**Driverless pallet truck, laser-navigated, 1,500 kg**

**Who needs it and why**
- Public hospital groups move pallets between goods-in, central stores and dispatch, day and night. Staff for this are short.
- They buy by tender, accept each truck by tests on site, and service it with their own technicians and hand tools. Wear parts must be trade standards.
- About 200 trucks a year.

**What it must do**
- Carry 1,500 kg at a load centre of 600 mm.
- Pick up open-bottomed pallets, 1,000 mm wide and 1,200 mm deep. Entry is 100 mm high, with 760 mm between the outer blocks and a centre block of 160 mm. Loads stand up to 1.9 m high.
- Lift the pallet at least 90 mm clear of the floor, within 6 s.
- Travel at 1.1 m/s or more, laden, on the level.
- Climb and hold on 2.5% slopes, laden.
- Work an 8-hour shift on one charge.
- Find its way by laser, with no guides in the floor.

**Limits**
- Length 1.8 m, width 0.9 m, height 1.9 m, everything included.
- Turning radius 1.4 m.
- Mass 450 kg empty, for existing goods lifts.

**Where it works**
- Indoors, on smooth, dry, sometimes dusty concrete, among people on foot.
- It docks at existing chargers (60 V, 50 A) with two contacts 58 mm above the floor and 38 mm apart.

**Safety and service**
- ISO 3691-4. It stops before it reaches a person in its path.
- No failure in the lift's supply may drop the load. Staff can set the load down with the power off.
- A technician can lock the power off with a load still on the forks.

# The design

**What the brief amounts to**

The rated load weighs 14.7 kN. Laden, the truck is 1,900 kg if it weighs 400 itself. With rolling resistance taken as 1.5%, it needs 0.28 kN of pull on the level and 0.75 kN on 2.5%.

**Design decisions**

1. **Rollers under the load.** A counterbalanced truck has 1,500 × 0.6 = 900 kg·m to balance. At 450 kg, its own centre of mass would have to lie 2 m behind its front wheels, and the whole truck may be only 1.8 m long. So the forks carry tandem rollers that swing down as the forks rise.

2. **One steered, driven wheel.** Two fixed drive wheels with differential speed would lie 1 m from the fixed fork rollers, and one axle would drag sideways in every turn. A single wheel steered to ±90° turns the truck about its tandem centre. The bumper's corner then sweeps √(1,041² + 265²) + 125 + 19 = 1,218 mm.

3. **Forks that fit the pallet.** They are 600 mm over both, with 280 between them. That leaves 80 mm to each outer block and 60 to each side of the centre block. The top lowers to 90 mm and rises to 220. The price is 6 mm of floor clearance under the heel covers when fully lowered, and no play in pallets 800 wide.

4. **Keeping the forks level.**
   - In each fork a bell crank, held down by a link from the mast, pulls a rod that swings the roller arm.
   - Each bogie carries about 6.9 kN with the forks down and 7.3 with them raised. Down, the arm reaches 170 mm from its pin and the rod acts 40 mm from it: 6.9 × 170 / 40 = 29 kN. Raised, both levers shrink together, so the pull grows little: 7.3 × 109 / 25 = 32.
   - The 42CrMo4 rod has M24 threads of 2 and 1.5 mm pitch, so turning it levels the fork.
   - PTFE-lined bushes of 20 × 30 see 53 MPa in the rod's eye, against 140 allowed, and need no grease.

5. **Lifting.** The load rises level with the carriage, so the ram carries load and fork frame: about 1,600 × 9.81 = 15.7 kN, or 8 MPa on a 50 mm bore. A pump of 3 l/min gives 25 mm/s. An electric screw would lift as well, but oil pressure also measures the load, and decision 6 uses that. Ball seats at both ends keep side load off the cylinder. A check valve holds the load, a burst valve in the cylinder's port shuts if a hose fails, and a hand valve lowers it. The hand valve sits behind a rubber flap in the hood's side, which pulls out by its tab; through the front cover, staff would first have to undo eight screws.

6. **Grip that grows with the load.**
   - Two springs give 2 × 785 N and the 63 kg drive unit 0.62 kN: 2.2 kN on the wheel empty.
   - Springs stiff enough for 2.8 kN would leave the casters only about 0.4 kN empty, and the truck would rock.
   - Instead a 10 mm plunger on the lift's pressure adds 78.5 mm² × 8 MPa = 0.63 kN when laden.
   - The 2.5% slope then needs a grip of 0.75 / 2.8 = 0.27.

7. **Traction and steering.**

| Axis | Needs | Has |
|---|---|---|
| Traction | 0.75 kN × 0.115 m = 86 N·m on the slope | 5 N·m × 28:1, 125 rated after losses; 1.29 m/s |
| Parking brake | 0.47 kN on the slope | 8 × 28 / 0.115 = 1.9 kN, if the tyre grips |
| Steering at rest | 0.8 × 2.8 kN × 75 mm / 4 = 42 N·m | 1.27 N·m × 215:1, 230 rated; 84°/s |

   A crossed roller bearing of 90 × 210 carries the steered head. The drive plate slides on two 30 mm posts, with bushes 250 mm apart so that it does not jam.

8. **A mast that is also the spine.** Two milled S355 channels guide four rollers of 88.4 in tracks of 89.4. They run up to the roof and carry shelves, bulkhead and electrical plate. A 12 mm base plate with a cross bar beneath takes the cylinder's thrust.

9. **Where the laser looks.** A tower at the 1.9 m limit could not see over a 1.9 m load. The dome lidar therefore sits in the mast bay under the roof line. It lies below the roof's edge, so it sees from about 24° up ahead and 12° at the sides, and maps roof and high racks. Two depth cameras and both floor-level scanners see walls and columns.

10. **Seeing people.** A safety scanner in each front corner looks through a 28 mm slit above the bumper. Laden on dusty concrete (grip 0.4) and 2.5% down, braking is 0.59 + 0.15 − 0.25 = 0.49 m/s², so full speed takes 1.7 m to stop. With response, wear and margins this comes to 2.4 m; the field is 2.7. A rubber edge backs it up. No safety scanner covers the floor beyond the fork tips, so travel forks first is held to 0.3 m/s.

11. **Energy.** 51.2 V × 40 Ah / 230 W mean = 8.9 h. The isolator's handle lies in a well in the body's side, clear of any load.

**Making 200 a year**
- Frame, forks and covers: laser-cut, bent or rolled, then welded. Press tools would not earn their keep. Edges that a hand meets are brushed to R0.4.
- Mast: sawn channel, tracks milled in one set-up and left bare.
- Pins and axles: 42CrMo4, turned, hardened and ground. Bores that must line up are reamed after welding.
- Cylinder: turned pieces, ground bore, chromed ram. Steering gears: turned and hobbed.
- Bumper rail: extruded aluminium, bent round the corners.
- Bought: motors, gearboxes, drive wheel, casters, load rollers with their bearings, bushes, power pack, valves, battery, sensors and controls.

**Cables and hoses**
- The carriage's sensors share one slack lead. Steered leads hang in an arch.
- Everything in the hood passes one keyed plug.
- Two DN6 hoses run from the pack, to the lift cylinder and to the plunger.

**Assembly**
1. Weld and coat chassis, fork frame and hood.
2. Fit bumper, charging contacts, casters and cylinder.
3. Build the drive unit with posts, springs and bridge. Set it in, and tighten the bridge where the plate slides freely.
4. Lower the fork frame into the mast and set the side rollers.
5. Offer up each linkage from below, pin it, and level the forks.
6. Fit power pack, hoses, scanners, electrics and battery.
7. Press the flap into the hood, slide the hood on, close its plug, test, then hang the front cover on two studs and drive its eight screws.

For service the front cover comes off first, which opens the way to the electrics.

**Check against the brief**

| Target | Verdict |
|---|---|
| 1,500 kg at 600 mm | To be tested: about 255 MPa estimated in the S355 heel plate, round the crank slots. Fatigue of the lug welds beside them has yet to be worked out; the plate may have to be thicker |
| Pallets | Met: 10 mm in height, 60 or more at the sides. A 1.9 m load tips sideways at 9.81 × 220 / 1,070 = 2.0 m/s²; a full-speed turn gives at most 1.29² / 1.63 = 1.0 |
| 90 mm clear in 6 s | Met: 120 mm; full stroke 130 / 25 = 5.2 s |
| 1.1 m/s laden | Met body first: 1.29. Forks first it is held to 0.3 |
| 2.5% slope | Met where grip exceeds 0.27 |
| 8 h | To be tested: 8.9 h at the estimated draw with a new battery. Once that has lost over a tenth of its capacity it falls short, so one above 40 Ah is needed |
| Size | Met: 1,619 × 818 × 1,715 mm with bumper and antennas |
| Turning radius 1.4 m | Met: 1.22 |
| 450 kg | To be weighed: estimated 400 |
| Laser navigation | To be tested; a tall load hides the fork side |
| ISO 3691-4, stopping for people | Body first: to be tested. Forks first: missed; only the fork tip sensors watch that path, and they are not safety-rated. Safety-rated sensors in the tips must cover the path's full width and stop the truck short of a person; a kind that fits there has to be found |
| Charger | Height and spacing met: 58 mm and 38. The contacts lie 11.5 mm behind the bumper's face, so the charger's reach under it is to be tested. They take 60 V and 50 A, but 60 / 16 = 3.75 V a cell is over the 3.65 usual for LiFePO4: the buyer must be asked for the chargers' end voltage, and it must be held to 58.4 |
| Load held, lowered by hand | Valves fitted; burst valve to be tested. Staff reach the hand valve without tools, through the flap in the hood's side |
| Lock-off under load | Met: the handle has a 6 mm padlock hole and lies 64 + 89 = 153 mm ahead of the load |
| Hand tools, standard wear parts | Met but for the rollers' rating and a puller: the load rollers are trade pallet-truck rollers of 80 × 70 with bearings fitted, rated 400 kg or 3.9 kN against 7.3 / 2 = 3.7 under a centred load. About 17 mm off centre uses up that margin, so stronger trade rollers must be chosen; with rollers of our own, each worn tyre would mean a new hub and tyre from us. The bushes are standard but pressed in, so a 20 kN screw puller with sleeves for bushes and pins has to come with the truck; it isn't among the model's parts yet |

The slit is one weak point. At 16 mm it would mask 10 of the scanner window's 26 mm and leave an estimated 3.9 m of its 5 m range. It is therefore 28 high, and the whole window lies in it with 1 mm to spare above and below. The scanner's maker has yet to agree, and each truck's fields must be proved with a black test piece. The blocks of a pallet raised 110 mm would stand in the beam at 115 and hide a person beside the load, so the forks lift 120. Before the truck moves off with a load, the pump runs on past the upper switch to the ram's stop. That shuts the relief valve's 12 MPa into the line, and under a light load the plunger of decision 6 would take 78.5 mm² × 12 MPa = 0.94 kN of the casters' 1.0. So the lowering valve then opens for 0.1 s, with the flow regulator set to 25 mm/s: the pressure falls to the load's own, the forks sink by 2.5 mm at most, and the blocks still clear the beam by 2.5 before any sag. This is to be tested with an empty pallet too. How far a laden pallet, forks and tyres sag is still to be calculated; beyond 2.5 mm, the ram needs a longer stroke. The other is the long laden stop, since only one wheel brakes.

The model that follows doesn't have the safety-rated sensors in the fork tips, the stronger load rollers or the larger battery. They must be found and fitted, and the truck tested both empty and under full load, before its release.

design.py (build123d, millimetres) builds the pieces and their assembly, and ends with product, the parts list, where each made piece names the folder of its shop programs. Its other words: bodies: what moves as one, the first standing still; joins: how the copies of a body hold; joints: a tree, each at 0 in the pose drawn; stops: copies that meet at the end of a range; loops: pins that close a linkage; couples: gears, screws, belts and cables; followers: pushed along until they touch; rolls: how it runs on the floor; springs: their two ends; cables: drawn only; order: each copy with the way it comes from, and how far; show: about six seconds of the product at work; along: threaded on before the wire is fixed; carries: the load of its use; yearly: how many are made in a year; spec: the ratings, loads, sizes and flows of such a product; drives: what moves each axis; tools: tool points with their payload; unit: two parts of one bought reducer or screw. Part 1 of 5:

FILE: design.py
"""Laser-navigated low-lift pallet truck, 1500 kg. x runs from the back of the body along the forks, z up."""
import math

from build123d import *


# ---------------------------------------------------------------- body and covers
HALF = 390
DEPTH = 365
ROOF = 1415
CORNER = 125
CORNER_X, CORNER_Y = CORNER - DEPTH, HALF - CORNER
SLOPE_FOOT = 1255  # where the console lies on the front of the hood
SLOPE = 45
HOOD_T, COVER_T = 2, 1.5
COVER_BOTTOM, COVER_TOP, COVER_BACK = 128, 1194, -170
COVER_STEP_X, COVER_STEP_Z = -193, 154
SEAM = 2.5
# The large blanks that a hand meets are brushed on both faces after cutting, which rounds their edges for hand and paint; small holes are only deburred
EDGE_R, SMALL_HOLE = 0.4, 13
# The welded frame stands 3 clear of hood and cover all round. They bear only on a spacer at each screw, 230 or more below the roof, where their sheet springs.
# The threads are drilled after welding, in one jig that hangs in the studs' slots, and each screw head hides a slot that takes up what the rolled corners stray
FRAME_PLAY, COVER_SPACER, COVER_SLOT = 3, (5.3, 16), (7, 5)
FRAME_HALF, FRAME_FRONT = HALF - HOOD_T - FRAME_PLAY, HOOD_T + FRAME_PLAY - DEPTH
SCREW_ROW_LOW, SCREW_ROW_HIGH = 649, 1184
COVER_SCREW_X, HOOD_SCREW_X, HOOD_REAR_SCREW_X = -182, -156, -39
SIDE_TAB, FRONT_TAB = (-206, 139), (156, 149)  # (x, z) and (y, z) of the lowest cover screws
HOOD_SCREWS = [(HOOD_SCREW_X, SCREW_ROW_LOW), (HOOD_SCREW_X, SCREW_ROW_HIGH), (HOOD_REAR_SCREW_X, SCREW_ROW_HIGH)]
COVER_SCREWS = [(COVER_SCREW_X, SCREW_ROW_LOW), (COVER_SCREW_X, SCREW_ROW_HIGH), SIDE_TAB]
COVER_STUD, COVER_STUD_AT, STUD_DETENT = (8, 12), (-220, 1181), 1  # with its screws out the cover hangs on two studs until it is lifted
LIGHT_Z, LIGHT_H, LIGHT_FROM, LIGHT_TO = 1233, 13, 10, 89  # degrees round the corner from the front
GRILLE_X, GRILLE_Z, GRILLE_PITCH, GRILLE_SLOT = -172, 1316, 8, 3
GRILLE_HEIGHTS = (46, 42, 35, 29, 18, 8)
CAMERA_Y, CAMERA_Z, CAMERA_WINDOW = 201, 1227, (98, 26)
CAMERA_RAIL_SCREW = (100, 1209)
SCREEN_S, BEZEL, GLASS, SCREEN_BODY = 112, (188, 290, 8), (141, 215), (160, 250, 35)  # s: up the slope
SCREEN_SCREWS = (174, 200)
BUTTON_S, STOP_Y, BUTTON_Y, BUTTON_HOLE = 125, 305, 215, 22.3
ANTENNA_X, ANTENNA_Y, ANTENNA_H, ANTENNA_D = -146, 352, 300, 6.5
ROOF_HOLE_X, ROOF_HOLE = -163, 12
SKIRT_BOTTOM, SKIRT_T, SKIRT_RISE_X, SKIRT_FRONT = 42, 5, -315, 62
BUMPER_Z, BUMPER_H, BUMPER_OUT = 88, 22, 19
RAIL_STEM, RAIL_HEAD, RAIL_END = (3, 8), (2.5, 14), -5  # a T section: depth and height of stem and head
RAIL_T = RAIL_STEM[0] + RAIL_HEAD[0]
RAIL_SIDE_X, RAIL_FRONT_Y = (-30, -210), (-230, -80, 80, 230)
CHARGE_Z, CHARGE_BLOCK, CHARGE_SCREW_Y, CHARGE_PAD_Y = 58, (100, 28, 8), 42, 19
CHARGE_PAD, CHARGE_BOSS, CHARGE_NUT = (24, 20, 3), (20, 20), (11, 3)  # boss: diameter and length; nut: its seat behind the block, and height

# ---------------------------------------------------------------- chassis
BASE_TOP, BASE_T = 100, 12
BASE_Z = BASE_TOP - BASE_T
EDGE_SLOT_X, EDGE_SLOT = -133, (12, 50)  # in each side of the base plate, behind the slit
MAST_Y, MAST_DEPTH, MAST_FLANGE = 188, 121, 50
# Tracks and web are milled in stock channel to the inside of a rolled mast profile, and stay bare: 1 of play for the rollers
MAST_TRACK, MAST_WEB, MAST_STOCK = 89.4, 16, 18
MAST_BREAK = 0.4  # chamfer at the lips of the tracks and round the sawn top
# Two dowels stand each mast on the base plate for welding; higher up the bulkhead and the top shelf's notch space the two
MAST_PIN, MAST_PIN_HOLE, MAST_PIN_SPAN = (5, 16), 5.3, 80
MAST_X, MAST_IN = -MAST_DEPTH / 2, MAST_Y - MAST_FLANGE
PANEL_T, BULKHEAD_T, CROSS_BAR_T = 4, 3, 15
TAB_T, TAB_W, TAB_EDGE, STAY_H = 5, 20, 10, 26
SHELF_T, SHELF_Z, SHELF_IN, TOP_SHELF_Z = 4, 620, 150, 1156
SHELF_LIP = 30  # the inner edge is folded down and welded to the mast: it carries the battery
SHELF_TOP, TOP_SHELF_TOP = SHELF_Z + SHELF_T, TOP_SHELF_Z + SHELF_T
FLANGE_FRONT, SHELF_INSET = -235, 17
RISER_X, RISER_Y, RISER_SLOT = -175, 305, (130, 70, 25)  # cable way through the shelves
VENT_HOLE, VENT_PITCH = 56, 50  # 60 mm fan
CASTER_X, CASTER_Y, CASTER_TRAIL, CASTER_WHEEL, CASTER_HOLES, CASTER_PLATE_T = -290, 240, 22, (65, 40), (80, 60), 6
# A scanner hangs head down in each front corner, turned by 45 degrees: its 270 degrees take in the front and one whole flank, through the slit over the bumper.
# Its whole window of 26, from 14 under the beam to 12 over it, lies in the slit with 1 to spare above and below, where a swab reaches it from outside.
# Each truck's fields are proved with a black test piece, with the covers on
SCANNER_X, SCANNER_Y, SCANNER, SCANNER_HEAD, SCANNER_BEAM, SCANNER_HOLES = -292, 317, (80, 95), 70, 67, 56
SCAN_Z, SCAN_CLEAR_Y = (BASE_TOP + COVER_BOTTOM) / 2 + 1, 300
SCANNER_Z = SCAN_Z + SCANNER_BEAM
BRACKET_W, BRACKET_LEG, BRACKET_HEEL = 70, -45, -100  # along the scanner's middle beam
BRACKET_SCREWS, BRACKET_JACKS = [(-76, -14), (-76, 14)], [(-64, -27), (-64, 27), (-92, 0)]  # three set screws level the beam
HOSE_X, HOSE_Y, HOSE, HOSE_BEND, FERRULE = -145, 232, (6, 12), 40, 10
# The truck has no lidar tower. A dome lidar lies just under the roof line in the mast bay and maps roof, beams and high racks: ahead from 24 degrees up, at the sides from 12;
# a tall load hides the fork side. Walls, racks and columns come from the two depth cameras, which look level ahead, and from both scanners at floor level
LIDAR_X, LIDAR_Z, LIDAR, LIDAR_HOLES, LIDAR_SCREWS = -40, 1345, (60, 63), 64, (50, 1305)
LIFT_SWITCH_Z, SWITCH_GAP = (693, 813), 2  # the top of the far cheek passes each 5 before its end stop
CONDUIT_Y, CONDUIT_Z, LIDAR_LEAD_Y, LIDAR_LEAD_Z = 60, 870, 15, 1361
CHARGE_RISER, CHARGE_SLOT, BUMPER_LEAD_Y, BUMPER_LEAD_Z = (-336, 105), (16, 36, 7), 75, 71

# ---------------------------------------------------------------- fork frame
LIFT_DOWN, LIFT_UP = 10, 120  # at the ram's stop the blocks of a pallet stand 5 above the scanners' beam, and at least 2.5 once the lowering valve has eased the pressure
FORK_TOP, FORK_W, FORK_Y = 100, 160, 220  # 600 over both: the width for open pallets of 1000 x 1200, with 760 between their outer blocks
FORK_T = 5  # cold-forming S355, bent with an inner radius of one thickness
FORK_UNDER, FORK_IN = FORK_TOP - FORK_T, FORK_W / 2 - FORK_T
HEEL_X, HEEL_T = 35, 15
CRANK_SLOT_R = HEEL_T / 2  # each fork's moment passes round the top corners of its crank's slot
FORK_ROOT, TAPER_X, TIP_X, NOSE_R = HEEL_X + HEEL_T, 1080, 1235, 32
FORK_WALL = [(FORK_ROOT, 18), (414, 18), (414, 21), (452, 21, 8), (464, 31, 4), (TAPER_X, 64)]  # lower edge of the walls
TIP_UNDER, RIM_T = 72, 3
WINDOW_X, WINDOW = 810.5, (131, 80)
KEEPER_SLOT, DRIFT_HOLE = (21, 11), 14
HEEL_HALF, HEEL_KNEE, HEEL_NECK, HEEL_TOP = FORK_Y + FORK_W / 2, 171, (180, 268), 700
HEEL_COVER_W, HEEL_COVER_T, HEEL_SCREW_Z = 43, 3, (40, 142)
HEEL_MID = HEEL_X + HEEL_T / 2
POST_T, GUARD_POST = 12, (93, 426, 654)  # rear edge, bottom, top
GUARD_SCREW_X, GUARD_SCREW_Z, POST_SCREW_Z = 72, (471, 634), (450, 610)
POST_Y = HEEL_NECK[0] - POST_T / 2
GUARD_X, GUARD_T, GUARD_BOTTOM, GUARD_TOP, GUARD_TOP_HALF = 89, 3, 308, 715, 97
GUARD_SLOT_Y, GUARD_SLOT_Z, GUARD_SLOT = 110, 356, (58, 10)
LOAD_STOP = (89, 270, 307)  # rear edge, bottom, top
CHEEK_Y, CHEEK_T, CHEEK_FRONT, CHEEK_BOTTOM = 122.5, 15, -100, 150
GUIDE_Z, GUIDE_D = (200, 650), 88.4
GUIDE_PLAY = 0.3  # a screw through each stud sets its side roller to this play with the frame in the mast, over 2 each way
YOKE_Z, YOKE_T, YOKE_FRONT = 385, 20, -58
PALLET_SENSOR, TIP_SENSOR_Z, TIP_TAB_X, BEAM_HOLE = (85, 135), 83, 1190, 12.5
SENSOR_BOX_Z, SENSOR_BOX_HOLES = 470, 110
FORK_WIRE, WIRE_UNDER, WIRE_CLIP_X = (153, 80), 2.5, (200, 450, 720, 960)  # the tip sensor's lead: (y, z) at the heel, and its clips

# ---------------------------------------------------------------- lift linkage: pins as (x, z)
CRANK = (85, 37)
CRANK_ROD, CRANK_NOSE, ANCHOR = (99, 72), (-66, 87), (-68, 177)
ARM, ARM_ROD = (631, 75), (626, 35)
BOGIE = (801, 64)
ROLLER_D, ROLLER_W, ROLLER_PITCH = 80, 70, 90
ROLLER_X = (BOGIE[0] - ROLLER_PITCH / 2, BOGIE[0] + ROLLER_PITCH / 2)
AXLE_Z = ROLLER_D / 2
# Laden, each rod pulls with up to 32 kN: 33 MPa on the crank's bushes and 53 on the eye's, which are lined with PTFE, need no grease and bear 140 in motion.
PIN, BUSH, BOGIE_PIN, BOGIE_BUSH, CRANK_BUSH_L, CRANK_HUB_D = 20, 23, 16, 18, 25, 30
PRESS, SLIP, GRIND = 0.04, 0.05, 0.15  # interference, clearance, grinding stock a side
KEPT_PIN_R, CENTRE_HOLE = (PIN - SLIP) / 2, 3
AXLE_FLOAT = 0.6  # it takes up the coat and the scatter of both bogie plates
EYE_R, EYE_W, EYE_L = 17, 30, 65
# The eyes that take the rod's pull have a deep crown: its centre lies beyond the pin, the way the pin bears (on the crank, at mid lift).
CROWN_R, CROWN_OFFSET, CRANK_CROWN_ANGLE = 18, 7, -25
CRANK_T, CRANK_Y, LUG_T, LUG_Y = 12, 22, 12, 35  # middle planes from the fork's
ARM_T, ARM_Y, BOGIE_T, BOGIE_Y, BLOCK_T, BLOCK_Y = 10, 49, 8, 59, 20, 65
BLOCK_X, BOGIE_HALF, BOGIE_UNDER = (585, 692), 92, 21
ARM_TUBE_L, PULLER, ARM_PIN_LAND = 2 * ARM_Y - ARM_T, (8, 14), 12  # the land lets go at 17 kN
BLOCK_RELIEF = (22, 3)  # the reamer runs out in it before the closed wall
KEEPER_T, KEEPER_GROOVE, KEEPER_HOLES = 4, 15, [(-15, 22.5), (-4, 22.5)]
ANCHOR_TOP, ANCHOR_T, ANCHOR_W = 210, 15, 70
HUB_D, BEARING = 64, (20, 47, 14)  # ball bearing 6204
SPACER_D, HUB_BORE, AXLE_HEAD = 26, 42, (23, 4)
LINK_SPAN = math.dist(CRANK_NOSE, ANCHOR)
# The pull rod has M24 x 2 in its eye and M24 x 1.5 in its head: a turn on its hexagon moves the rollers by 2 to level the fork, and two nuts lock it.
# A rated lift puts 83 MPa on the coarser thread
ROD_D, ROD_L, ROD_FLATS, ROD_THREAD, ROD_COARSE, ROD_FINE, ROD_RUN_OUT = 24, 460, 27, 46, 2, 1.5, 6
HEAD_BAR, HEAD_REACH, HEAD_W, HEAD_TAP, HEAD_SCREWED, EYE_TAP = (70, 32, 3), 54, ARM_TUBE_L - 2, 28, 22, 35

# ---------------------------------------------------------------- hydraulics
RAM_X, RAM_D, RAM_STUD, PISTON_H = -22, 35, (12, 16), 32
# The cylinder stands between two ball seats, DIN 6319 for M12, so that only the rollers guide the carriage; shoulder screws keep it there with play.
BALL_SEAT, BALL_R, SEAT_BORES = (24, 8), 17, (13, 14.2)
SHOULDER_D, SHOULDER_HOLE, SHOULDER_THREAD, FOOT_SHOULDER_L, RAM_SHOULDER_L = 12, 15, 16, 25, 30
RAM_SHIM = (13, 19, 1.5)  # it leaves the ram 0.5 of play under the yoke
FOOT_D, FOOT_H, FOOT_SPIGOT, FOOT_HOLES, FOOT_PEG = 80, 30, 24, 52, (12, 14)  # the long spigot keeps the seal 28 from the weld
BARREL_D, BARREL_BORE, GLAND_THREAD, GLAND_PITCH, GLAND_CORE = 66, 50, 56, 2, 53.8
VENT_D, VENT_R, VENT_Z, BREATHER_TAP = 3, 22, 24, 5  # the room above the piston breathes through the gland
FOOT_Z = BASE_TOP + BALL_SEAT[1]
BARREL_Z, PISTON_Z = FOOT_Z + FOOT_H, FOOT_Z + FOOT_H + FOOT_SPIGOT + LIFT_DOWN
RAM_Z = PISTON_Z + PISTON_H
GLAND_Z, GLAND_SCREWED, GLAND_H = RAM_Z + LIFT_UP, 20, 35
BARREL_L, RAM_L = GLAND_Z + GLAND_SCREWED - BARREL_Z, YOKE_Z - BALL_SEAT[1] - RAM_Z
SEAL_GROOVE, WEAR_GROOVE, WIPER_GROOVE = (42, 4, 7), (47, 16, 10), (43, 28, 4)  # diameter, from, width
PORT_D, PORT_PITCH, PORT_Z, PORT_ANGLE = 13.16, 1.337, 15, -115  # Rp1/4, ISO 7, within the limits that it shares with G1/4, ISO 228
# A hose burst valve is tightened against the end of the port's full thread, behind the fitting: it shuts if either hose fails, and the load stays up
PORT_TAP, PORT_RUN_OUT, BURST_L, BURST_THREAD, BURST_NOSE = 25, 2.5, 17.5, 8, (10, 6)
PACK_Y, PACK_Z, PACK_HOLES, PACK_PORT, FITTING_L = -315, 415, 70, (-144, 28, -35), 25
VALVE_FLAP_X, VALVE_FLAP = -115, 84  # the opening in the hood's near side, beside the hand valve
PUMP_STUDS, PUMP_STUD_Z, THERMAL_PLUG = [(-75, -18), (-75, 18)], 180, (-112, -8, 120)
# A small cylinder on the lift's pressure bears on the drive plate: it gives the wheel 0.6 of the 0.8 kN that a rated load brings to this end, and leaves the casters the rest.
GRIP_AT, GRIP_D, GRIP_L, GRIP_THREAD, GRIP_BOTTOM, GRIP_HEAD = (99, -57), 10, 95, (24, 1.5), 372, 28

# ---------------------------------------------------------------- drive unit
DRIVE_X, DRIVE_SWING = -200, 138
WHEEL_D, WHEEL_W, WHEEL_BOLTS = 230, 75, 98
AXLE_H = WHEEL_D / 2
SPUR_RATIO, BEVEL_RATIO, COUNTER_Y = 4, 7, 70
RING_Z, RING_W, RING_HUB = 276, 20, (146, 3)
MODULE, RING_TEETH, PINION_TEETH, PINION_W, BACKLASH, STEER_RATIO = 2, 123, 20, 24, 0.15, 35
MESH = MODULE * (RING_TEETH + PINION_TEETH) / 2
PINION_Z, PINION_BORE, PINION_KEY = RING_Z - 2, 14, (5, 9.3)  # key DIN 6885 5 x 5
STEER_ANGLE, ENCODER_ANGLE = (360 * k / RING_TEETH for k in (77, 46))
SLEW, SLEW_SINK = (90, 210, 25), (14, 8.6)  # crossed roller bearing RU148: each ring has 12 plain holes of 9, counterbored from below
SLEW_Z, SLEW_IN_BOLTS, SLEW_OUT_BOLTS = RING_Z + RING_W + RING_HUB[1], 112, 187
SLEW_TOP = SLEW_Z + SLEW[2]
PLATE_T, REGISTER, PLATE_R, PLATE_BORE = 15, 3, 128, 156
PLATE_Z, REGISTER_D = SLEW_TOP - REGISTER, SLEW[1] + 0.2
PLATE_TOP = PLATE_Z + PLATE_T
NOSE_D, NOSE_BOLTS = 60, 72
STOP_R, STOP_ANGLE, DOWEL, DOWEL_HOLE = 113, 99, (10, 35), 9.98
ADAPTER_D, ADAPTER_H, MOTOR_PILOT, MOTOR_BOLTS = 146, 35, 95, 130  # servo flange 110
MOTOR_Z, MOTOR_L, BRAKE_L, ENCODER_L = SLEW_TOP + ADAPTER_H, 155, 42, 28
GEARHEAD_L, SERVO_L = 75, 115
MOTOR_PLUGS, SERVO_PLUGS = {"motor": (0, 22), "brake": (18, 12), "encoder": (-18, 12), "speed": (-30, 10)}, {"motor": -12, "encoder": 12}
# The bushes of a post stand 250 apart and reach down to the base plate: they bear 2.1 times the tyre's pull, and rub with a fifth of it.
POST_SPAN, POST_D, POST_PLAY, POST_FOOT, SPRING_DOWN, SPRING_UP = 172, 30, 0.1, 40, 10, 15
HOUSING_Z, HOUSING_L, HOUSING_D, HOUSING_BORE, HOUSING_FLANGE, HOUSING_BOLTS = 125, 282, 48, 32, (76, 10), 62
GUIDE_BUSH = (POST_D, 34, 30)
SPRING_D, SPRING_WIRE, SPRING_COILS, SPRING_FITTED, SPRING_FREE = 66, 7, 5, 100, 133
PRELOAD_Z = PLATE_TOP + SPRING_FITTED
PRELOAD_SLEEVE, PRELOAD_H = PRELOAD_Z - HOUSING_Z - HOUSING_L - SPRING_UP, 14
# Each post stands in a reamed hole of the base plate and of the bridge, which floats on its screws until the carrier slides freely.
POST_SPIGOT, POST_TIP, TOMMY_D = 20, 16, 8
POST_BOTTOM, POST_SHOULDER, POST_TOP = 66, 424, 484
BRIDGE_Z, BRIDGE_T, BRIDGE_BORE, BRIDGE_SCREW_X, BRIDGE_SCREW_Y, BRIDGE_HOLE = 470, 12, 176, 58, (150, 176), 11
BRIDGE_TOP, BRIDGE_LUG = BRIDGE_Z + BRIDGE_T, (38, 15)

# ---------------------------------------------------------------- electrics
BATTERY_X, BATTERY, TRAY_T, TRAY_HALF, TRAY_SCREW = -265, (170, 400, 250), 3, 240, (60, 224)
BATTERY_Z = SHELF_TOP + TRAY_T
BATTERY_TOP = BATTERY_Z + BATTERY[2]
STRAP_W, PAD_T, PAD_SQUEEZE = 40, 6, 2
MOUNT_Z, MOUNT, MOUNT_T, MOUNT_GAP, MOUNT_SCREWS = 1025, (730, 246), 4, 10, (326, 226)
BATTERY_PORTS = {"+": (-50, 60), "-": (-50, -135), "charge +": (-50, -175), "charge -": (-50, 175), "CAN": (50, 150)}
EAR_T, EAR, PLUG_H, STANDOFF_D = 4, 7, 10, 4.2
CAMERA_BACK, CAMERA_HOLES, SENSOR_L, VENT_DEPTH = 26 - DEPTH, 45, 50, 25
SENSOR_BOX_PORTS = (-36, -14, 14, 36)
# All leads of the hood pass one plug, just inside its lower edge, which is parted before the hood comes off.
HOOD_PLUG, HOOD_PLUG_Z, HOOD_PLUG_STUDS, HOOD_SOCKET_H, HOOD_SOCKET_SCREWS = (35, 150, 30), 1205, 164, 35, 136
HOOD_PLUG_X = 2 * HOOD_T - DEPTH + HOOD_PLUG[0] / 2
HOOD_WAYS = ("antenna 1", "lights 1", "stop 1", "camera 1", "reset", "screen 24 V", "screen", "start", "camera 2", "stop 2", "lights 2", "antenna 2")
BOARD, BOARD_R, BOARD_AT, BOARD_HOLES, STANDOFF_H = (150, 100, 1.6), 3, (-275, 60), (140, 90), 12
# Units on the electrical plate: middle, size, studs and plugs, all seen from the front.
UNITS = {
    "Traction drive": ((305, 0), (100, 190, 55), {"+": (-30, 70), "-": (-30, 10), "motor": (20, -70)},
                       {"CAN in": (0, 80), "CAN out": (30, 80), "STO": (30, 45), "24 V": (30, 15), "quick stop": (30, -15), "brake": (-10, -40), "encoder": (-30, -75)}),
    "Steering drive": ((205, 0), (70, 150, 45), {"+": (-20, 40), "-": (-20, -25), "motor": (15, -55)},
                       {"CAN in": (-10, 65), "CAN out": (20, 65), "STO": (20, 25), "24 V": (20, 5), "zero": (20, -15), "encoder": (-15, -60)}),
    "Return busbar": ((135, 0), (24, 170, 25), {"battery": (0, -70), "pump": (0, -42), "steering": (0, -14), "traction": (0, 14), "converter": (0, 42)}, {}),
    "Main contactor": ((75, 65), (56, 60, 60), {"in": (-14, 10), "out": (14, 10)}, {"coil": (-12, -18), "mirror": (12, -18)}),
    "Main fuse": ((75, -60), (40, 76, 35), {"in": (0, -25), "out": (0, 25)}, {}),
    "Steering fuse": ((32, 65), (22, 60, 30), {"in": (0, 18), "out": (0, -18)}, {}),
    "Converter fuse": ((40, -60), (22, 60, 30), {"in": (0, -14), "out": (0, 14)}, {}),
    "Pump contactor": ((-10, 65), (56, 60, 60), {"in": (-14, 10), "out": (14, 10)}, {"coil": (0, -18)}),
    "Charge fuse": ((14, -60), (22, 60, 30), {"in": (0, -18), "out": (0, 18)}, {}),
    "Pump fuse": ((-12, -60), (22, 60, 30), {"in": (0, -18), "out": (0, 18)}, {}),
    "Precharge relay": ((-38, -60), (22, 76, 45), {"in": (0, 28), "out": (0, 6)}, {"coil": (0, -24)}),
    "Converter": ((-88, 0), (60, 150, 45), {"+": (-15, -30), "-": (-15, 45)}, {"24 V": (12, -62)}),
    "Terminal block": ((-148, 0), (24, 170, 35), {}, {
        "board": (0, 72), "controller": (0, 54), "lidar": (0, 36), "router": (0, 18), "screen": (0, 0), "in": (0, -18), "traction": (0, -36), "steering": (0, -54), "safety": (0, -72)}),
    "Brake relay": ((-182, -60), (22, 76, 50), {}, {"in": (0, 28), "out": (0, 8), "coils": (0, -26)}),
    "Safety controller": ((-275, -62), (150, 80, 70), {}, {
        "24 V": (60, -28), "contactor": (60, 28), "STO 1": (36, 28), "STO 2": (12, 28), "stop 1": (-12, 28), "stop 2": (-36, 28), "LAN": (-60, 28),
        "precharge": (60, 0), "mirror": (36, 0), "speed": (12, 0), "angle": (-12, 0), "reset": (-36, 0), "board": (-60, 0),
        "brake": (36, -28), "scanner 1": (12, -28), "scanner 2": (-12, -28), "quick stop": (-36, -28), "bumper": (-60, -28)}),
}
# The isolator's handle lies in a well in the far side, just under the skin: a hand turns and padlocks it with any load on the forks.
ISOLATOR_X, ISOLATOR_Z, ISOLATOR_HANDLE, ISOLATOR_REACH, ISOLATOR_WELL = -64, 800, 40, 20, 80
ISOLATOR_COLLAR = (96, 100)  # a ring of tube on the bracket walls the well off from the inside
ISOLATOR_Y, ISOLATOR_BRACKET = FRAME_HALF - ISOLATOR_REACH, (116, 60, 150)  # its bracket: face, and wall, foot and height
ISOLATOR_SCREWS = [(ISOLATOR_Y - 40, ISOLATOR_Z + rise) for rise in (-64, 64)]
PANEL_UNITS = {"Isolator": ((ISOLATOR_X, ISOLATOR_Z), (70, 76, 50), {"in": (-18, 20), "out": (18, 20)}, {})}
# Units on the top shelf: middle (x, y), size, studs and plugs.
SHELF_UNITS = {
    "Navigation controller": ((-205, 130), (120, 180, 55), {}, {
        "24 V": (45, 75), "CAN 1": (45, 50), "CAN 2": (45, 25), "lidar": (45, -25), "router": (45, -75),
        "camera 1": (-45, -50), "camera 2": (-45, 50), "screen": (-45, 0), "speaker": (0, -75), "safety": (0, 75), "battery": (-45, 75)}),
    "Router": ((-205, -120), (70, 100, 28), {}, {"24 V": (20, 35), "LAN": (-15, 35), "antenna 1": (20, -35), "antenna 2": (20, 0)}),
}
ALL_UNITS = UNITS | PANEL_UNITS | SHELF_UNITS
# Plugs of the input/output board: place on the board, series, poles. Each kind of lead has a series or a number of poles of its own, so that it fits no other socket;
# only the two lift switches share a plug, and the two lights with the fan, and these have one pin-out.
BOARD_PLUGS = {"24 V": ((57, 41), "VH", 2), "CAN": ((36, 40), "PH", 3), "start": ((16, 40), "PH", 2), "overheat": ((0, 40), "PH", 4),
               "lights 1": ((-18, 40), "XH", 2), "lights 2": ((-36, 40), "XH", 2), "fan": ((-54, 40), "XH", 2),
               "pump": ((56, -40), "XH", 4), "valve": ((39, -40), "XH", 5), "safety": ((20, -40), "VH", 3),
               "carriage": ((-5, -40), "XH", 6), "lift 1": ((-32, -40), "XH", 3), "lift 2": ((-53, -40), "XH", 3)}
PLUG_SERIES = {"PH": (2, 6), "XH": (2.5, 7), "VH": (3.96, 11)}  # JST, shrouded: pitch, height
PLUG_PEG, PLUG_PEG_AT = 1.45, (-1.5, 3.4)  # a VH socket's peg, from its pin 1

PITCH = {3: 0.5, 4: 0.7, 5: 0.8, 6: 1, 8: 1.25, 10: 1.5, 12: 1.75, 16: 2, 20: 2.5}
CORE = {3: 2.5, 4: 3.3, 5: 4.2, 6: 5, 8: 6.8, 10: 8.5, 12: 10.2, 20: 17.5}
CLEAR = {3: 3.4, 4: 4.5, 5: 5.5, 6: 6.6, 8: 9, 10: 11, 12: 13.5, 20: 21}
CLINCH = {4: (5.4, 7.9, 2), 5: (6.4, 8.7, 2), 6: (8.7, 11, 4)}  # self-clinching nuts: hole, body, height
SIDES = (-1, 1)
UP, DOWN, FRONT, BACK, NEAR, FAR = (0, 0, 1), (0, 0, -1), (-1, 0, 0), (1, 0, 0), (0, -1, 0), (0, 1, 0)
STANDING, HANGING = (Align.CENTER, Align.CENTER, Align.MIN), (Align.CENTER, Align.CENTER, Align.MAX)
CUT = Mode.SUBTRACT
CONSOLE = Plane((-DEPTH, 0, SLOPE_FOOT), x_dir=Vector(BACK).rotate(Axis.Y, -SLOPE), z_dir=Vector(UP).rotate(Axis.Y, -SLOPE))
MOUNT_FACE = Plane((-MAST_DEPTH - MOUNT_GAP - MOUNT_T, 0, MOUNT_Z), x_dir=NEAR, z_dir=FRONT)
PANEL_FACE = Plane((0, ISOLATOR_Y - PANEL_T, 0), x_dir=BACK, z_dir=NEAR)
SLOPE_TOP_X = -DEPTH + (ROOF - HOOD_T - SLOPE_FOOT) / math.tan(math.radians(SLOPE))


# ---------------------------------------------------------------- sketch and feature helpers
def outline(corners):
    """A face through corners (x, y) or (x, y, radius)."""
    if sum(a[0] * b[1] - b[0] * a[1] for a, b in zip(corners, corners[1:] + corners[:1])) < 0:
        corners = corners[::-1]
    points, ends = [Vector(*c[:2]) for c in corners], []
    for k, (point, corner) in enumerate(zip(points, corners)):
        come, go = (point - points[k - 1]).normalized(), (points[(k + 1) % len(points)] - point).normalized()
        setback = (corner[2] if len(corner) > 2 else 0) * math.tan(math.radians(come.get_angle(go)) / 2)
        ends.append((point - come * setback, come, point + go * setback))
    return joined(ends)


def wrapped(circles):
    """A face drawn taut round circles (x, y, radius), counter-clockwise; a negative radius is a hollow."""
    tangents = []
    for a, b in zip(circles, circles[1:] + circles[:1]):
        span = Vector(b[0] - a[0], b[1] - a[1])
        normal = span.normalized().rotate(Axis.Z, -math.degrees(math.acos((a[2] - b[2]) / span.length)))
        tangents.append((Vector(*a[:2]) + normal * a[2], Vector(*b[:2]) + normal * b[2]))
    return joined([(come[1], come[1] - come[0], go[0]) for come, go in zip(tangents[-1:] + tangents, tangents)])


def joined(arcs):
    """A face from arcs (start, heading, end) and the straights between them."""
    edges = []
    for (start, heading, end), following in zip(arcs, arcs[1:] + arcs[:1]):
        if (end - start).length > 1e-6:
            edges.append(Edge.make_tangent_arc(start, heading, end))
        if (following[0] - end).length > 1e-6:
            edges.append(Edge.make_line(end, following[0]))
    return Face(Wire(edges))


def strip(path, thickness, radius):
    """The section of a bent sheet that lies left of path, with one inner radius at all bends."""
    points = [Vector(*p) for p in path]
    lefts = [(b - a).normalized().rotate(Axis.Z, 90) for a, b in zip(points, points[1:])]
    right, left = [], []
    for k, point in enumerate(points):
        a, b = lefts[max(k - 1, 0)], lefts[min(k, len(lefts) - 1)]
        across, turn = point + (a + b) * (thickness / (1 + a.dot(b))), a.cross(b).Z
        right.append((point.X, point.Y, radius + thickness * (turn > 0)))
        left.append((across.X, across.Y, radius + thickness * (turn < 0)))
    return outline([right[0][:2], *right[1:-1], right[-1][:2], left[-1][:2], *left[-2:0:-1], left[0][:2]])


def plan(inset, back=0):
    """The body seen from above, drawn in by inset."""
    x, y, r = inset - DEPTH, HALF - inset, CORNER - inset
    return outline([(back, -y), (back, y), (x, y, r), (x, -y, r)])


def wrap(inset, thickness, back=0):
    """The section of a sheet that wraps the front and both sides, its outer face drawn in by inset."""
    x, y = inset - DEPTH, HALF - inset
    return strip([(back, y), (x, y), (x, -y), (back, -y)], thickness, CORNER - inset - thickness)


def mirrored(half):
    """A whole outline from its right half."""
    return half + [(-c[0], *c[1:]) for c in reversed(half)]


def polar(radius, angle):
    return radius * math.cos(math.radians(angle)), radius * math.sin(math.radians(angle))


def circle_of(diameter, count, start=0):
    return [polar(diameter / 2, start + 360 * k / count) for k in range(count)]


def corners_of(width, height, x=0, y=0):
    return [(x + a * width / 2, y + b * height / 2) for a in SIDES for b in SIDES]


def at(x, y, z, way=UP, across=None):
    """A place whose z points along way."""
    return Location(Plane((x, y, z), x_dir=across or (BACK if abs(way[0]) < 0.9 else FAR), z_dir=way))


def holes(diameter, places):
    """Round holes in the open sketch."""
    with Locations(*places):
        Circle(diameter / 2, mode=CUT)


def drilled(diameter, depth, places):
    """Holes into the open part, from each place against its z."""
    with Locations(*places):
        Cylinder(diameter / 2, depth, align=HANGING, mode=CUT)


def blind(diameter, depth, places):
    """Holes into the open part that end in the drill's point."""
    with Locations(*places):
        add(Solid.revolve(Plane.XZ * outline([(0, 0), (diameter / 2, 0), (diameter / 2, -depth), (0, -depth - 0.3 * diameter)]), 360, Axis.Z), mode=CUT)


def tapped(size, depth, places, pitch=None):
    """Blind threads in the open part, with the tap drill's run-on and point."""
    core, end = (round(size - pitch, 1) if pitch else CORE[size]) / 2, depth + 3 * (pitch or PITCH[size])
    section = outline([(0, 1), (size / 2, 1), (size / 2, -depth), (core, -depth), (core, -end), (0, -end - core * 0.6)])
    with Locations(*places):
        add(Solid.revolve(Plane.XZ * section, 360, Axis.Z), mode=CUT)


def turn(profile, mode=Mode.ADD, about=Plane.XY):
    """Revolves (radius, z) corners in the open part."""
    revolve(about.location * (Plane.XZ * outline(profile)), Axis(about.origin, about.z_dir), mode=mode)


def disc(diameter, low, high, x=0, y=0, mode=Mode.ADD):
    with Locations((x, y, low)):
        Cylinder(diameter / 2, high - low, align=STANDING, mode=mode)


def block(width, depth, low, high, x=0, y=0, radius=0, mode=Mode.ADD):
    section = outline([(x + a * width / 2, y + b * depth / 2, radius) for a, b in ((-1, -1), (1, -1), (1, 1), (-1, 1))])
    extrude(Pos(0, 0, low) * section, high - low, dir=UP, mode=mode)


def hexagon(flats, low, high, mode=Mode.ADD):
    extrude(Pos(0, 0, low) * outline(circle_of(flats / math.cos(math.pi / 6), 6)), high - low, dir=UP, mode=mode)


def round_edges(part, radius):
    """Rounds the cut edges of the open sheet on both its faces: its two largest flats, and what runs on from them through the bends. Radius 0 leaves it as cut."""
    if not radius:
        return
    faces = part.faces()
    sides = {edge: [face for face in faces if edge in face.edges()] for edge in part.edges()}
    smooth = [pair for edge, pair in sides.items() if len(pair) == 2 and pair[0].normal_at(edge @ 0.5).dot(pair[1].normal_at(edge @ 0.5)) > 0.999]
    skin = list(faces.sort_by(SortBy.AREA)[-2:])
    for face in skin:
        skin += [other for pair in smooth if face in pair for other in pair if other not in skin]
    fillet([edge for face in skin for wire in face.wires() if max(wire.bounding_box().size) > SMALL_HOLE for edge in wire.edges() if sides[edge] not in smooth], radius)


def tube_profile(bore, outside, length, edge=0.5):
    a, b = bore / 2, outside / 2
    return [(a + edge, 0), (b - edge, 0), (b, edge), (b, length - edge), (b - edge, length), (a + edge, length), (a, length - edge), (a, edge)]


def groove(radius, size):
    """The corners of a groove in a land of that radius, from below."""
    diameter, low, width = size
    return [(radius, low), (diameter / 2, low), (diameter / 2, low + width), (radius, low + width)]


def centred(top):
    """The end of a profile that has a centre hole of 60 degrees."""
    return [(CENTRE_HOLE * math.tan(math.pi / 6), top), (0, top - CENTRE_HOLE)]


def revolved(profile):
    with BuildPart() as part:
        turn(profile)
    return part.part


def ring(bore, outside, length):
    return revolved([(bore / 2, 0), (outside / 2, 0), (outside / 2, length), (bore / 2, length)])


def gear_outline(teeth):
    """Involute teeth of 20 degrees, the first on +x."""
    pitch = MODULE * teeth / 2
    base, root, tip = pitch * math.cos(math.radians(20)), pitch - 1.25 * MODULE, pitch + MODULE
    involute = lambda r: math.tan(math.acos(base / r)) - math.acos(base / r)
    half = lambda r: math.degrees((math.pi * MODULE / 2 - BACKLASH) / (2 * pitch) + involute(pitch) - involute(max(r, base)))
    low, edges = max(root, base), []
    for k in range(teeth):
        spot = lambda r, side, step=0: polar(r, 360 * (k + step) / teeth + side * half(r))
        for side in SIDES:
            edges.append(Edge.make_three_point_arc(spot(low, side), spot((2 * low + tip) / 3, side), spot(tip, side)))
            if low > root:
                edges.append(Edge.make_line(spot(root, side), spot(low, side)))
        edges.append(Edge.make_three_point_arc(spot(tip, -1), spot(tip, 0), spot(tip, 1)))
        edges.append(Edge.make_three_point_arc(spot(root, 1), spot(root, 0, 0.5), spot(root, -1, 1)))
    return Face(Wire(edges))


# ---------------------------------------------------------------- covers
def cover_edge(gap):
    """The blue cover seen from the side, grown by gap."""
    back, step_x, step_z = COVER_BACK + gap, COVER_STEP_X + gap, COVER_STEP_Z - gap
    return outline([(-DEPTH - 5, 0), (step_x, 0), (step_x, step_z, 10 - gap), (back, step_z, 12 + gap), (back, COVER_TOP + gap, 12 + gap), (-DEPTH - 5, COVER_TOP + gap)])


def walls_of(room):
    """The front, the corners and the sides."""
    return [face for face in room.faces() if abs(face.normal_at().Z) < 0.01 and face.center().X < -1]


def make_hood(edge_r=EDGE_R):
    with BuildPart() as room:
        extrude(Pos(0, 0, COVER_BOTTOM) * plan(0), ROOF)
        with BuildSketch(Plane.XZ):
            add(outline([(10, 0), (10, ROOF - HOOD_T), (SLOPE_TOP_X, ROOF - HOOD_T, HOOD_T), (-DEPTH - 10, SLOPE_FOOT - 10), (-DEPTH - 10, 0)]))
        extrude(amount=HALF + 10, both=True, mode=Mode.INTERSECT)
    with BuildPart() as part:
        thicken(walls_of(room), -HOOD_T)
        with BuildSketch(Plane.XZ):
            add(cover_edge(SEAM))
            for k, height in enumerate(GRILLE_HEIGHTS):
                with Locations((GRILLE_X + (k - 2.5) * GRILLE_PITCH, GRILLE_Z)):
                    SlotOverall(height, GRILLE_SLOT, rotation=90)
            with Locations(*HOOD_SCREWS):
                SlotOverall(*COVER_SLOT)
        extrude(amount=HALF + 10, both=True, mode=CUT)
        drilled(ISOLATOR_WELL, HOOD_T, [at(ISOLATOR_X, HALF, ISOLATOR_Z, FAR)])
        drilled(VALVE_FLAP, HOOD_T, [at(VALVE_FLAP_X, -HALF, PACK_Z, NEAR)])
        with BuildSketch(Plane.YZ.offset(-DEPTH)):
            with Locations(*[(side * CAMERA_Y, CAMERA_Z) for side in SIDES]):
                Rectangle(*CAMERA_WINDOW)
            with Locations(*[(side * CAMERA_RAIL_SCREW[0], CAMERA_RAIL_SCREW[1]) for side in SIDES]):
                Circle(CLEAR[4] / 2)
        extrude(amount=HOOD_T, mode=CUT)
        for side in SIDES:
            with BuildSketch(Plane.XY.offset(LIGHT_Z)):
                with Locations((CORNER_X, side * CORNER_Y)):
                    add(outline([(0, 0), *[polar(2 * CORNER, 180 - side * angle) for angle in (LIGHT_FROM, LIGHT_TO)]]))
            extrude(amount=LIGHT_H / 2, both=True, mode=CUT)
        round_edges(part, edge_r)
    return part.part


def make_console(edge_r=EDGE_R):
    """The sloping console and the roof, one sheet."""
    reach = CORNER / math.cos(math.radians(SLOPE))
    with BuildPart() as part:
        with BuildSketch(Plane.XZ):
            add(strip([(-DEPTH, SLOPE_FOOT), (SLOPE_TOP_X, ROOF - HOOD_T), (0, ROOF - HOOD_T)], HOOD_T, HOOD_T))
        extrude(amount=HALF, both=True)
        with BuildSketch(CONSOLE):
            with Locations(*[(reach / 2, side * (CORNER_Y + CORNER / 2)) for side in SIDES]):
                Rectangle(reach, CORNER)
            with Locations(*[(reach, side * CORNER_Y) for side in SIDES]):
                Ellipse(reach, CORNER, mode=CUT)
            with Locations((SCREEN_S, 0)):
                RectangleRounded(SCREEN_BODY[0] + 2, SCREEN_BODY[1] + 2, 3)
            with Locations(*corners_of(*SCREEN_SCREWS, SCREEN_S)):
                Circle(CLEAR[4] / 2)
            with Locations(*[(BUTTON_S, side * y) for side in SIDES for y in (STOP_Y, BUTTON_Y)]):
                Circle(BUTTON_HOLE / 2)
        extrude(amount=HOOD_T, mode=CUT)
        with BuildSketch(Plane.XY.offset(ROOF)):
            RectangleRounded(2 * (MAST_DEPTH + FRAME_PLAY), 2 * (MAST_Y + FRAME_PLAY), FRAME_PLAY)
            with Locations(*[(ANTENNA_X, side * ANTENNA_Y) for side in SIDES]):
                Circle(ANTENNA_D / 2)
            with Locations((ROOF_HOLE_X, 0)):
                Circle(ROOF_HOLE / 2)
        extrude(amount=-HOOD_T, mode=CUT)
        round_edges(part, edge_r)
    return part.part


def make_front_cover(edge_r=EDGE_R):
    with BuildPart() as part:
        with BuildSketch(Plane.XY.offset(COVER_BOTTOM)):
            add(wrap(HOOD_T - COVER_T, COVER_T))
        extrude(amount=COVER_TOP - COVER_BOTTOM)
        with BuildSketch(Plane.XZ):
            add(cover_edge(0))
            with Locations(*COVER_SCREWS):
                SlotOverall(*COVER_SLOT, mode=CUT)
        extrude(amount=HALF, both=True, mode=Mode.INTERSECT)
        with BuildSketch(Plane.YZ.offset(-DEPTH)):
            with Locations(*[(side * FRONT_TAB[0], FRONT_TAB[1]) for side in SIDES]):
                SlotOverall(*COVER_SLOT)
        extrude(amount=HOOD_T, mode=CUT)
        round_edges(part, edge_r)
    return part.part


def rail_screw_places(out):
    return [at(x, side * (HALF + out), BUMPER_Z, (0, side, 0)) for side in SIDES for x in RAIL_SIDE_X] + [at(-DEPTH - out, y, BUMPER_Z, FRONT) for y in RAIL_FRONT_Y]


def make_skirt(edge_r=EDGE_R):
    with BuildPart() as room:
        extrude(Pos(0, 0, SKIRT_BOTTOM) * plan(0), BASE_TOP - SKIRT_BOTTOM)
        with BuildSketch(Plane.XZ):
            add(outline([(SKIRT_RISE_X, SKIRT_BOTTOM), (-DEPTH, SKIRT_FRONT), (-DEPTH, SKIRT_BOTTOM)]))
        extrude(amount=HALF, both=True, mode=CUT)
    with BuildPart() as part:
        thicken(walls_of(room), -SKIRT_T)
        block(SKIRT_T, CHARGE_BLOCK[0] + 10, SKIRT_BOTTOM, BASE_TOP, x=SKIRT_T / 2 - DEPTH)
        drilled(4, SKIRT_T, rail_screw_places(0))
        drilled(4, SKIRT_T, [at(-DEPTH, side * CHARGE_SCREW_Y, CHARGE_Z, FRONT) for side in SIDES])
        drilled(CHARGE_BOSS[0] + 0.5, SKIRT_T, [at(-DEPTH, side * CHARGE_PAD_Y, CHARGE_Z, FRONT) for side in SIDES])
        drilled(8, SKIRT_T, [at(-DEPTH, BUMPER_LEAD_Y, BUMPER_LEAD_Z, FRONT)])
        round_edges(part, edge_r)
    return part.part


def tee(play=0):
    """One half of the rail's section as (out, up), grown by play."""
    stem, head = RAIL_STEM[1] / 2 + play, RAIL_HEAD[1] / 2 + play
    return [(0, stem), (RAIL_STEM[0] - play, stem), (RAIL_STEM[0] - play, head), (RAIL_T + play, head)]


def bumper_sweep(back, half):
    """A section swept round the skirt, from its upper half."""
    with BuildPart() as part:
        with BuildLine(Plane.XY.offset(BUMPER_Z)):
            FilletPolyline((back, HALF), (-DEPTH, HALF), (-DEPTH, -HALF), (back, -HALF), radius=CORNER)
        with BuildSketch(Plane((back, HALF, BUMPER_Z), x_dir=FAR, z_dir=BACK)):
            add(outline(half + [(c[0], -c[1], *c[2:]) for c in reversed(half)]))
        sweep()
    return part.part


def make_bumper_rail():
    bar = bumper_sweep(RAIL_END, tee())
    with BuildPart() as part:
        add(bar)
        drilled(CLEAR[4], RAIL_T, rail_screw_places(RAIL_T))
    return part.part


def make_safety_edge():
    """Its lips hook 3 behind the rail's head; a groove clears the screws."""
    high, lips = BUMPER_H / 2, tee(0.1)
    return bumper_sweep(RAIL_END + 3, [(BUMPER_OUT, high, 4), (0, high), *lips, (lips[-1][0], lips[0][1]), (RAIL_T + 2.5, lips[0][1])])


def make_cover_stud():
    r, length = COVER_STUD[0] / 2, COVER_STUD[1]
    return revolved([(0, 0), (r, 0), (r, length - 0.5), (r - 0.5, length), (0, length)])

def make_valve_flap():
    """The hood's sheet lies between z = 0 and HOOD_T; staff pull the flap out by its tab."""
    r = VALVE_FLAP / 2
    with BuildPart() as part:
        turn([(0, -3), (r + 5, -3, 1), (r + 5, 0), (r, 0), (r, HOOD_T), (r + 2, HOOD_T), (r, HOOD_T + 4), (r - 3, HOOD_T + 4), (r - 3, 0), (0, 0)])
        block(6, 30, -13, -2, radius=2)
    return part.part


def make_light_strip():
    """About the axis of the corner, its middle on +x."""
    inner, lens, arc = CORNER - HOOD_T, LIGHT_H / 2 - 0.3, LIGHT_TO - LIGHT_FROM - 2.5
    with BuildPart() as part:
        with BuildSketch(Plane.XZ.rotated((0, 0, -arc / 2))):
            add(outline([(inner - 6, -12), (inner, -12), (inner, -lens), (CORNER, -lens), (CORNER, lens), (inner, lens), (inner, 12), (inner - 6, 12)]))
        revolve(axis=Axis.Z, revolution_arc=arc)
    return part.part


def make_screen():
    with BuildPart() as part:
        block(*BEZEL[:2], 0, BEZEL[2], radius=6)
        chamfer(part.edges().group_by(Axis.Z)[-1], 2)
        block(*GLASS, BEZEL[2] - 4, BEZEL[2], mode=CUT)
        block(*SCREEN_BODY[:2], -SCREEN_BODY[2], 0, radius=3)
        for y in (-30, 30):
            block(12, 16, -SCREEN_BODY[2] - PLUG_H, 0, y=y)
        drilled(4, 6, [at(x, y, 0, DOWN) for x, y in corners_of(*SCREEN_SCREWS)])
    return part.part


def make_screen_glass():
    with BuildPart() as part:
        block(GLASS[0] - 3, GLASS[1] - 3, BEZEL[2] - 4, BEZEL[2] - 3)
    return part.part


def make_stop_button():
    return revolved([(0, -14), (11, -14), (11, 0), (14, 0), (14, 11), (13, 11), (13, 12), (14.5, 12), (15.5, 19, 20), (20, 29, 2), (20, 36, 3), (0, 37)])


def make_push_button():
    return revolved([(0, -14), (11, -14), (11, 0), (12.5, 0), (12.5, 1.5, 1), (0, 1.5)])


def make_contact_block():
    """With its ring nut, which bears on z = 0."""
    with BuildPart() as part:
        disc(30, -14, 0)
        block(30, 36, -48, -14, radius=3)
        disc(22, -13, 0, mode=CUT)
    return part.part


def make_antenna():
    r = ANTENNA_D / 2
    return revolved([(0, -12), (3, -12), (3, 0), (5, 0), (5, 1.5), (r, 1.5), (r, ANTENNA_H, 1), (0, ANTENNA_H)])


PAD_FLOOR = CHARGE_BLOCK[2] - CHARGE_PAD[2] - 0.5


def make_charging_block():
    """The pads lie 0.5 under its face; its bosses pass the skirt and shroud the terminals."""
    with BuildPart() as part:
        block(*CHARGE_BLOCK[:2], 0, CHARGE_BLOCK[2], radius=3)
        for side in SIDES:
            block(*CHARGE_PAD[:2], PAD_FLOOR, CHARGE_BLOCK[2], x=side * CHARGE_PAD_Y, mode=CUT)
            disc(CHARGE_BOSS[0], -CHARGE_BOSS[1], 0, x=side * CHARGE_PAD_Y)
            disc(8, -CHARGE_BOSS[1], CHARGE_BLOCK[2], x=side * CHARGE_PAD_Y, mode=CUT)
            disc(15, -CHARGE_BOSS[1], -CHARGE_NUT[0], x=side * CHARGE_PAD_Y, mode=CUT)
            disc(CLEAR[4], 0, CHARGE_BLOCK[2], x=side * CHARGE_SCREW_Y, mode=CUT)
            disc(8, CHARGE_BLOCK[2] / 2, CHARGE_BLOCK[2], x=side * CHARGE_SCREW_Y, mode=CUT)
    return part.part


def make_charging_contact():
    with BuildPart() as part:
        block(*CHARGE_PAD[:2], PAD_FLOOR, PAD_FLOOR + CHARGE_PAD[2])
        disc(8, -CHARGE_NUT[0], PAD_FLOOR)
        disc(12, -sum(CHARGE_NUT), -CHARGE_NUT[0])
    return part.part


# ---------------------------------------------------------------- fork frame
def make_fork(edge_r=EDGE_R):
    with BuildPart() as part:
        with BuildSketch(Plane.YZ.offset(FORK_ROOT)):
            add(strip([(FORK_W / 2, 0), (FORK_W / 2, FORK_TOP), (-FORK_W / 2, FORK_TOP), (-FORK_W / 2, 0)], FORK_T, FORK_T))
        extrude(amount=TAPER_X - FORK_ROOT)
        with BuildSketch(Plane.XZ):
            add(outline([*FORK_WALL, (TAPER_X, FORK_TOP + 1), (FORK_ROOT, FORK_TOP + 1)]))
        extrude(amount=FORK_W, both=True, mode=Mode.INTERSECT)
        block(*WINDOW, FORK_UNDER, FORK_TOP, x=WINDOW_X, radius=3, mode=CUT)
        # the near wall lets a key at the keeper's screws and a drift at the crank pin
        with BuildSketch(Plane.XZ.offset(FORK_IN)):
            with Locations((CRANK[0] + (KEEPER_HOLES[0][0] + KEEPER_HOLES[1][0]) / 2, CRANK[1] + KEEPER_HOLES[0][1])):
                RectangleRounded(*KEEPER_SLOT, 2)
            with Locations(CRANK):
                Circle(DRIFT_HOLE / 2)
        extrude(amount=FORK_T, mode=CUT)
        # both pivot pins go in through the far wall
        drilled(PIN + 1, FORK_T, [at(x, FORK_W / 2, z, FAR) for x, z in (CRANK, ARM)])
        round_edges(part, edge_r)
    return part.part


def tip_outline():
    return wrapped([(TAPER_X, FORK_W / 2, 0), (TAPER_X, -FORK_W / 2, 0), (TIP_X - NOSE_R, 0, NOSE_R)])


def make_tip_plate():
    with BuildPart() as part:
        with BuildSketch():
            add(tip_outline())
        extrude(amount=FORK_T)
    return part.part


def make_tip_rim():
    reach = TIP_X - NOSE_R - TAPER_X
    lean = math.atan2(FORK_W / 2, reach) - math.asin(NOSE_R / math.hypot(FORK_W / 2, reach))
    start = (TAPER_X + RIM_T * math.sin(lean), FORK_W / 2 - RIM_T * math.sin(lean) * math.tan(lean))
    with BuildPart() as part:
        with BuildSketch():
            add(strip([(start[0], -start[1]), (TAPER_X + FORK_W / 2 / math.tan(lean), 0), start], RIM_T, NOSE_R - RIM_T))
        extrude(amount=FORK_UNDER)
        with BuildSketch(Plane.XZ):
            add(outline([(TAPER_X - 5, -1), (TIP_X + 5, -1), (TIP_X + 5, TIP_UNDER), (TIP_X - NOSE_R, TIP_UNDER), (TAPER_X - 5, FORK_WALL[-1][1])]))
        extrude(amount=FORK_W, both=True, mode=CUT)
        drilled(BEAM_HOLE, 3 * RIM_T, [at(TIP_X, 0, TIP_SENSOR_Z, BACK)])  # the tip sensor looks out here
    return part.part


def make_sensor_tab():
    with BuildPart() as part:
        with BuildSketch():
            add(outline([(-18, -11, 3), (18, -11, 3), (18, FORK_UNDER - TIP_SENSOR_Z), (-18, FORK_UNDER - TIP_SENSOR_Z)]))
            holes(12, [(0, 0)])
        extrude(amount=TAB_T)
    return part.part


def make_heel_plate(edge_r=EDGE_R):
    """Drawn as (y, z); its front face is z = 0."""
    bottom, gap = FORK_WALL[0][1], LUG_Y - LUG_T / 2
    with BuildPart() as part:
        with BuildSketch():
            add(outline(mirrored([(FORK_Y - gap, bottom, 2), (FORK_Y - gap, FORK_UNDER - 3, CRANK_SLOT_R), (FORK_Y + gap, FORK_UNDER - 3, CRANK_SLOT_R), (FORK_Y + gap, bottom, 2),
                                  (HEEL_HALF, bottom, 2), (HEEL_HALF, HEEL_KNEE, 4), HEEL_NECK, (HEEL_NECK[0], GUARD_POST[2] - 4), (CHEEK_Y + CHEEK_T, HEEL_TOP, 5)])))
            with Locations((0, 575)):
                RectangleRounded(170, 170, 25, mode=CUT)
            holes(12, [(side * PALLET_SENSOR[0], PALLET_SENSOR[1]) for side in SIDES])
            holes(10, [(side * FORK_WIRE[0], FORK_WIRE[1]) for side in SIDES])
            holes(CLEAR[6], [(side * (POST_Y), z) for side in SIDES for z in POST_SCREW_Z])
            holes(4, [(side * SENSOR_BOX_HOLES / 2, SENSOR_BOX_Z) for side in SIDES])
        extrude(amount=HEEL_T)
        tapped(5, 10, [at(side * HEEL_HALF, z, HEEL_T / 2, (side, 0, 0)) for side in SIDES for z in HEEL_SCREW_Z])
        round_edges(part, edge_r)
    return part.part


def make_heel_cover():
    """Drawn as (y, z), across the middle of the heel plate."""
    knee, neck = Vector(HEEL_HALF, HEEL_KNEE), Vector(*HEEL_NECK)
    end = neck + (knee - neck).normalized() * 2.5
    with BuildPart() as part:
        with BuildSketch():
            add(strip([(end.X, end.Y), (HEEL_HALF, HEEL_KNEE), (HEEL_HALF, FORK_WALL[0][1] - 2)], HEEL_COVER_T, 4))
        extrude(amount=HEEL_COVER_W / 2, both=True)
        drilled(CLEAR[5], HEEL_COVER_T, [at(HEEL_HALF + HEEL_COVER_T, z, 0, BACK) for z in HEEL_SCREW_Z])
    return part.part


def make_guard_post():
    back, bottom, top = GUARD_POST
    with BuildPart() as part:
        with BuildSketch():
            add(outline([(FORK_ROOT, bottom), (back, bottom), (back, top - 9, 5), (back - 10, top, 5), (FORK_ROOT, top)]))
            holes(CLEAR[5], [(GUARD_SCREW_X, z) for z in GUARD_SCREW_Z])
        extrude(amount=POST_T / 2, both=True)
        tapped(6, 13, [at(FORK_ROOT, z, 0, FRONT) for z in POST_SCREW_Z])
    return part.part


def make_load_guard(edge_r=EDGE_R):
    half, top = POST_Y - POST_T / 2, GUARD_POST[2]
    web = half - 2 * GUARD_T - 1.5
    with BuildPart() as part:
        with BuildSketch(Plane.XY.offset(GUARD_BOTTOM)):
            add(strip([(FORK_ROOT + 6, -half), (GUARD_X, -half), (GUARD_X, half), (FORK_ROOT + 6, half)], GUARD_T, GUARD_T))
        extrude(amount=GUARD_TOP - GUARD_BOTTOM)
        with BuildSketch(Plane.YZ):
            add(outline(mirrored([(web, GUARD_BOTTOM), (web, GUARD_POST[1] + 20), (half + 1, GUARD_POST[1] + 20), (half + 1, top - 6), (web, top - 6),
                                  (web, top + 8), (GUARD_TOP_HALF, GUARD_TOP)])))
            with Locations(*[(side * GUARD_SLOT_Y, GUARD_SLOT_Z) for side in SIDES]):
                SlotOverall(*GUARD_SLOT, rotation=90, mode=CUT)
        extrude(amount=GUARD_X + 1, mode=Mode.INTERSECT)
        drilled(CLINCH[5][0], GUARD_T, [at(GUARD_SCREW_X, side * half, z, (0, side, 0)) for side in SIDES for z in GUARD_SCREW_Z])
        round_edges(part, edge_r)
    return part.part


def make_load_stop():
    back, bottom, top = LOAD_STOP
    with BuildPart() as part:
        with BuildSketch():
            add(outline([(FORK_ROOT, bottom), (back - 2, bottom, 2), (back, top - 9, 2), (back - 8, top, 2), (FORK_ROOT, top)]))
        extrude(amount=POST_T / 2, both=True)
    return part.part


def make_cheek(edge_r=EDGE_R):
    with BuildPart() as part:
        with BuildSketch():
            add(outline([(HEEL_X, 30), (HEEL_X, HEEL_TOP - 2), (CHEEK_FRONT, HEEL_TOP - 2, 2), (CHEEK_FRONT, GUIDE_Z[1] - 85, 20), (YOKE_FRONT - 5, GUIDE_Z[1] - 150, 60),
                         (YOKE_FRONT - 5, GUIDE_Z[0] + 110, 60), (CHEEK_FRONT, GUIDE_Z[0] + 45, 20), (CHEEK_FRONT, CHEEK_BOTTOM, 20), (5, CHEEK_BOTTOM, 20), (5, 30, 10)]))
            holes(20, [(MAST_X, z) for z in GUIDE_Z])
            holes(12, [(20, FORK_WIRE[1])])
        extrude(amount=CHEEK_T / 2, both=True)
        round_edges(part, edge_r)
    return part.part


def make_yoke():
    half = CHEEK_Y - CHEEK_T / 2
    with BuildPart() as part:
        with BuildSketch():
            add(outline([(YOKE_FRONT, -half), (HEEL_X, -half), (HEEL_X, half), (YOKE_FRONT, half)]))
            holes(SHOULDER_HOLE, [(RAM_X, 0)])
            holes(24, [(5, side * PALLET_SENSOR[0]) for side in SIDES])
        extrude(amount=YOKE_T)
    return part.part


def make_crank_lug():
    with BuildPart() as part:
        with BuildSketch():
            add(outline([(FORK_ROOT, 19), (CRANK[0] + 30, 19, 15), (CRANK[0] + 60, FORK_UNDER), (FORK_ROOT, FORK_UNDER)]))
            holes(PIN, [CRANK])
            holes(5, [(CRANK[0] + x, CRANK[1] + z) for x, z in KEEPER_HOLES])
        extrude(amount=LUG_T / 2, both=True)
    return part.part
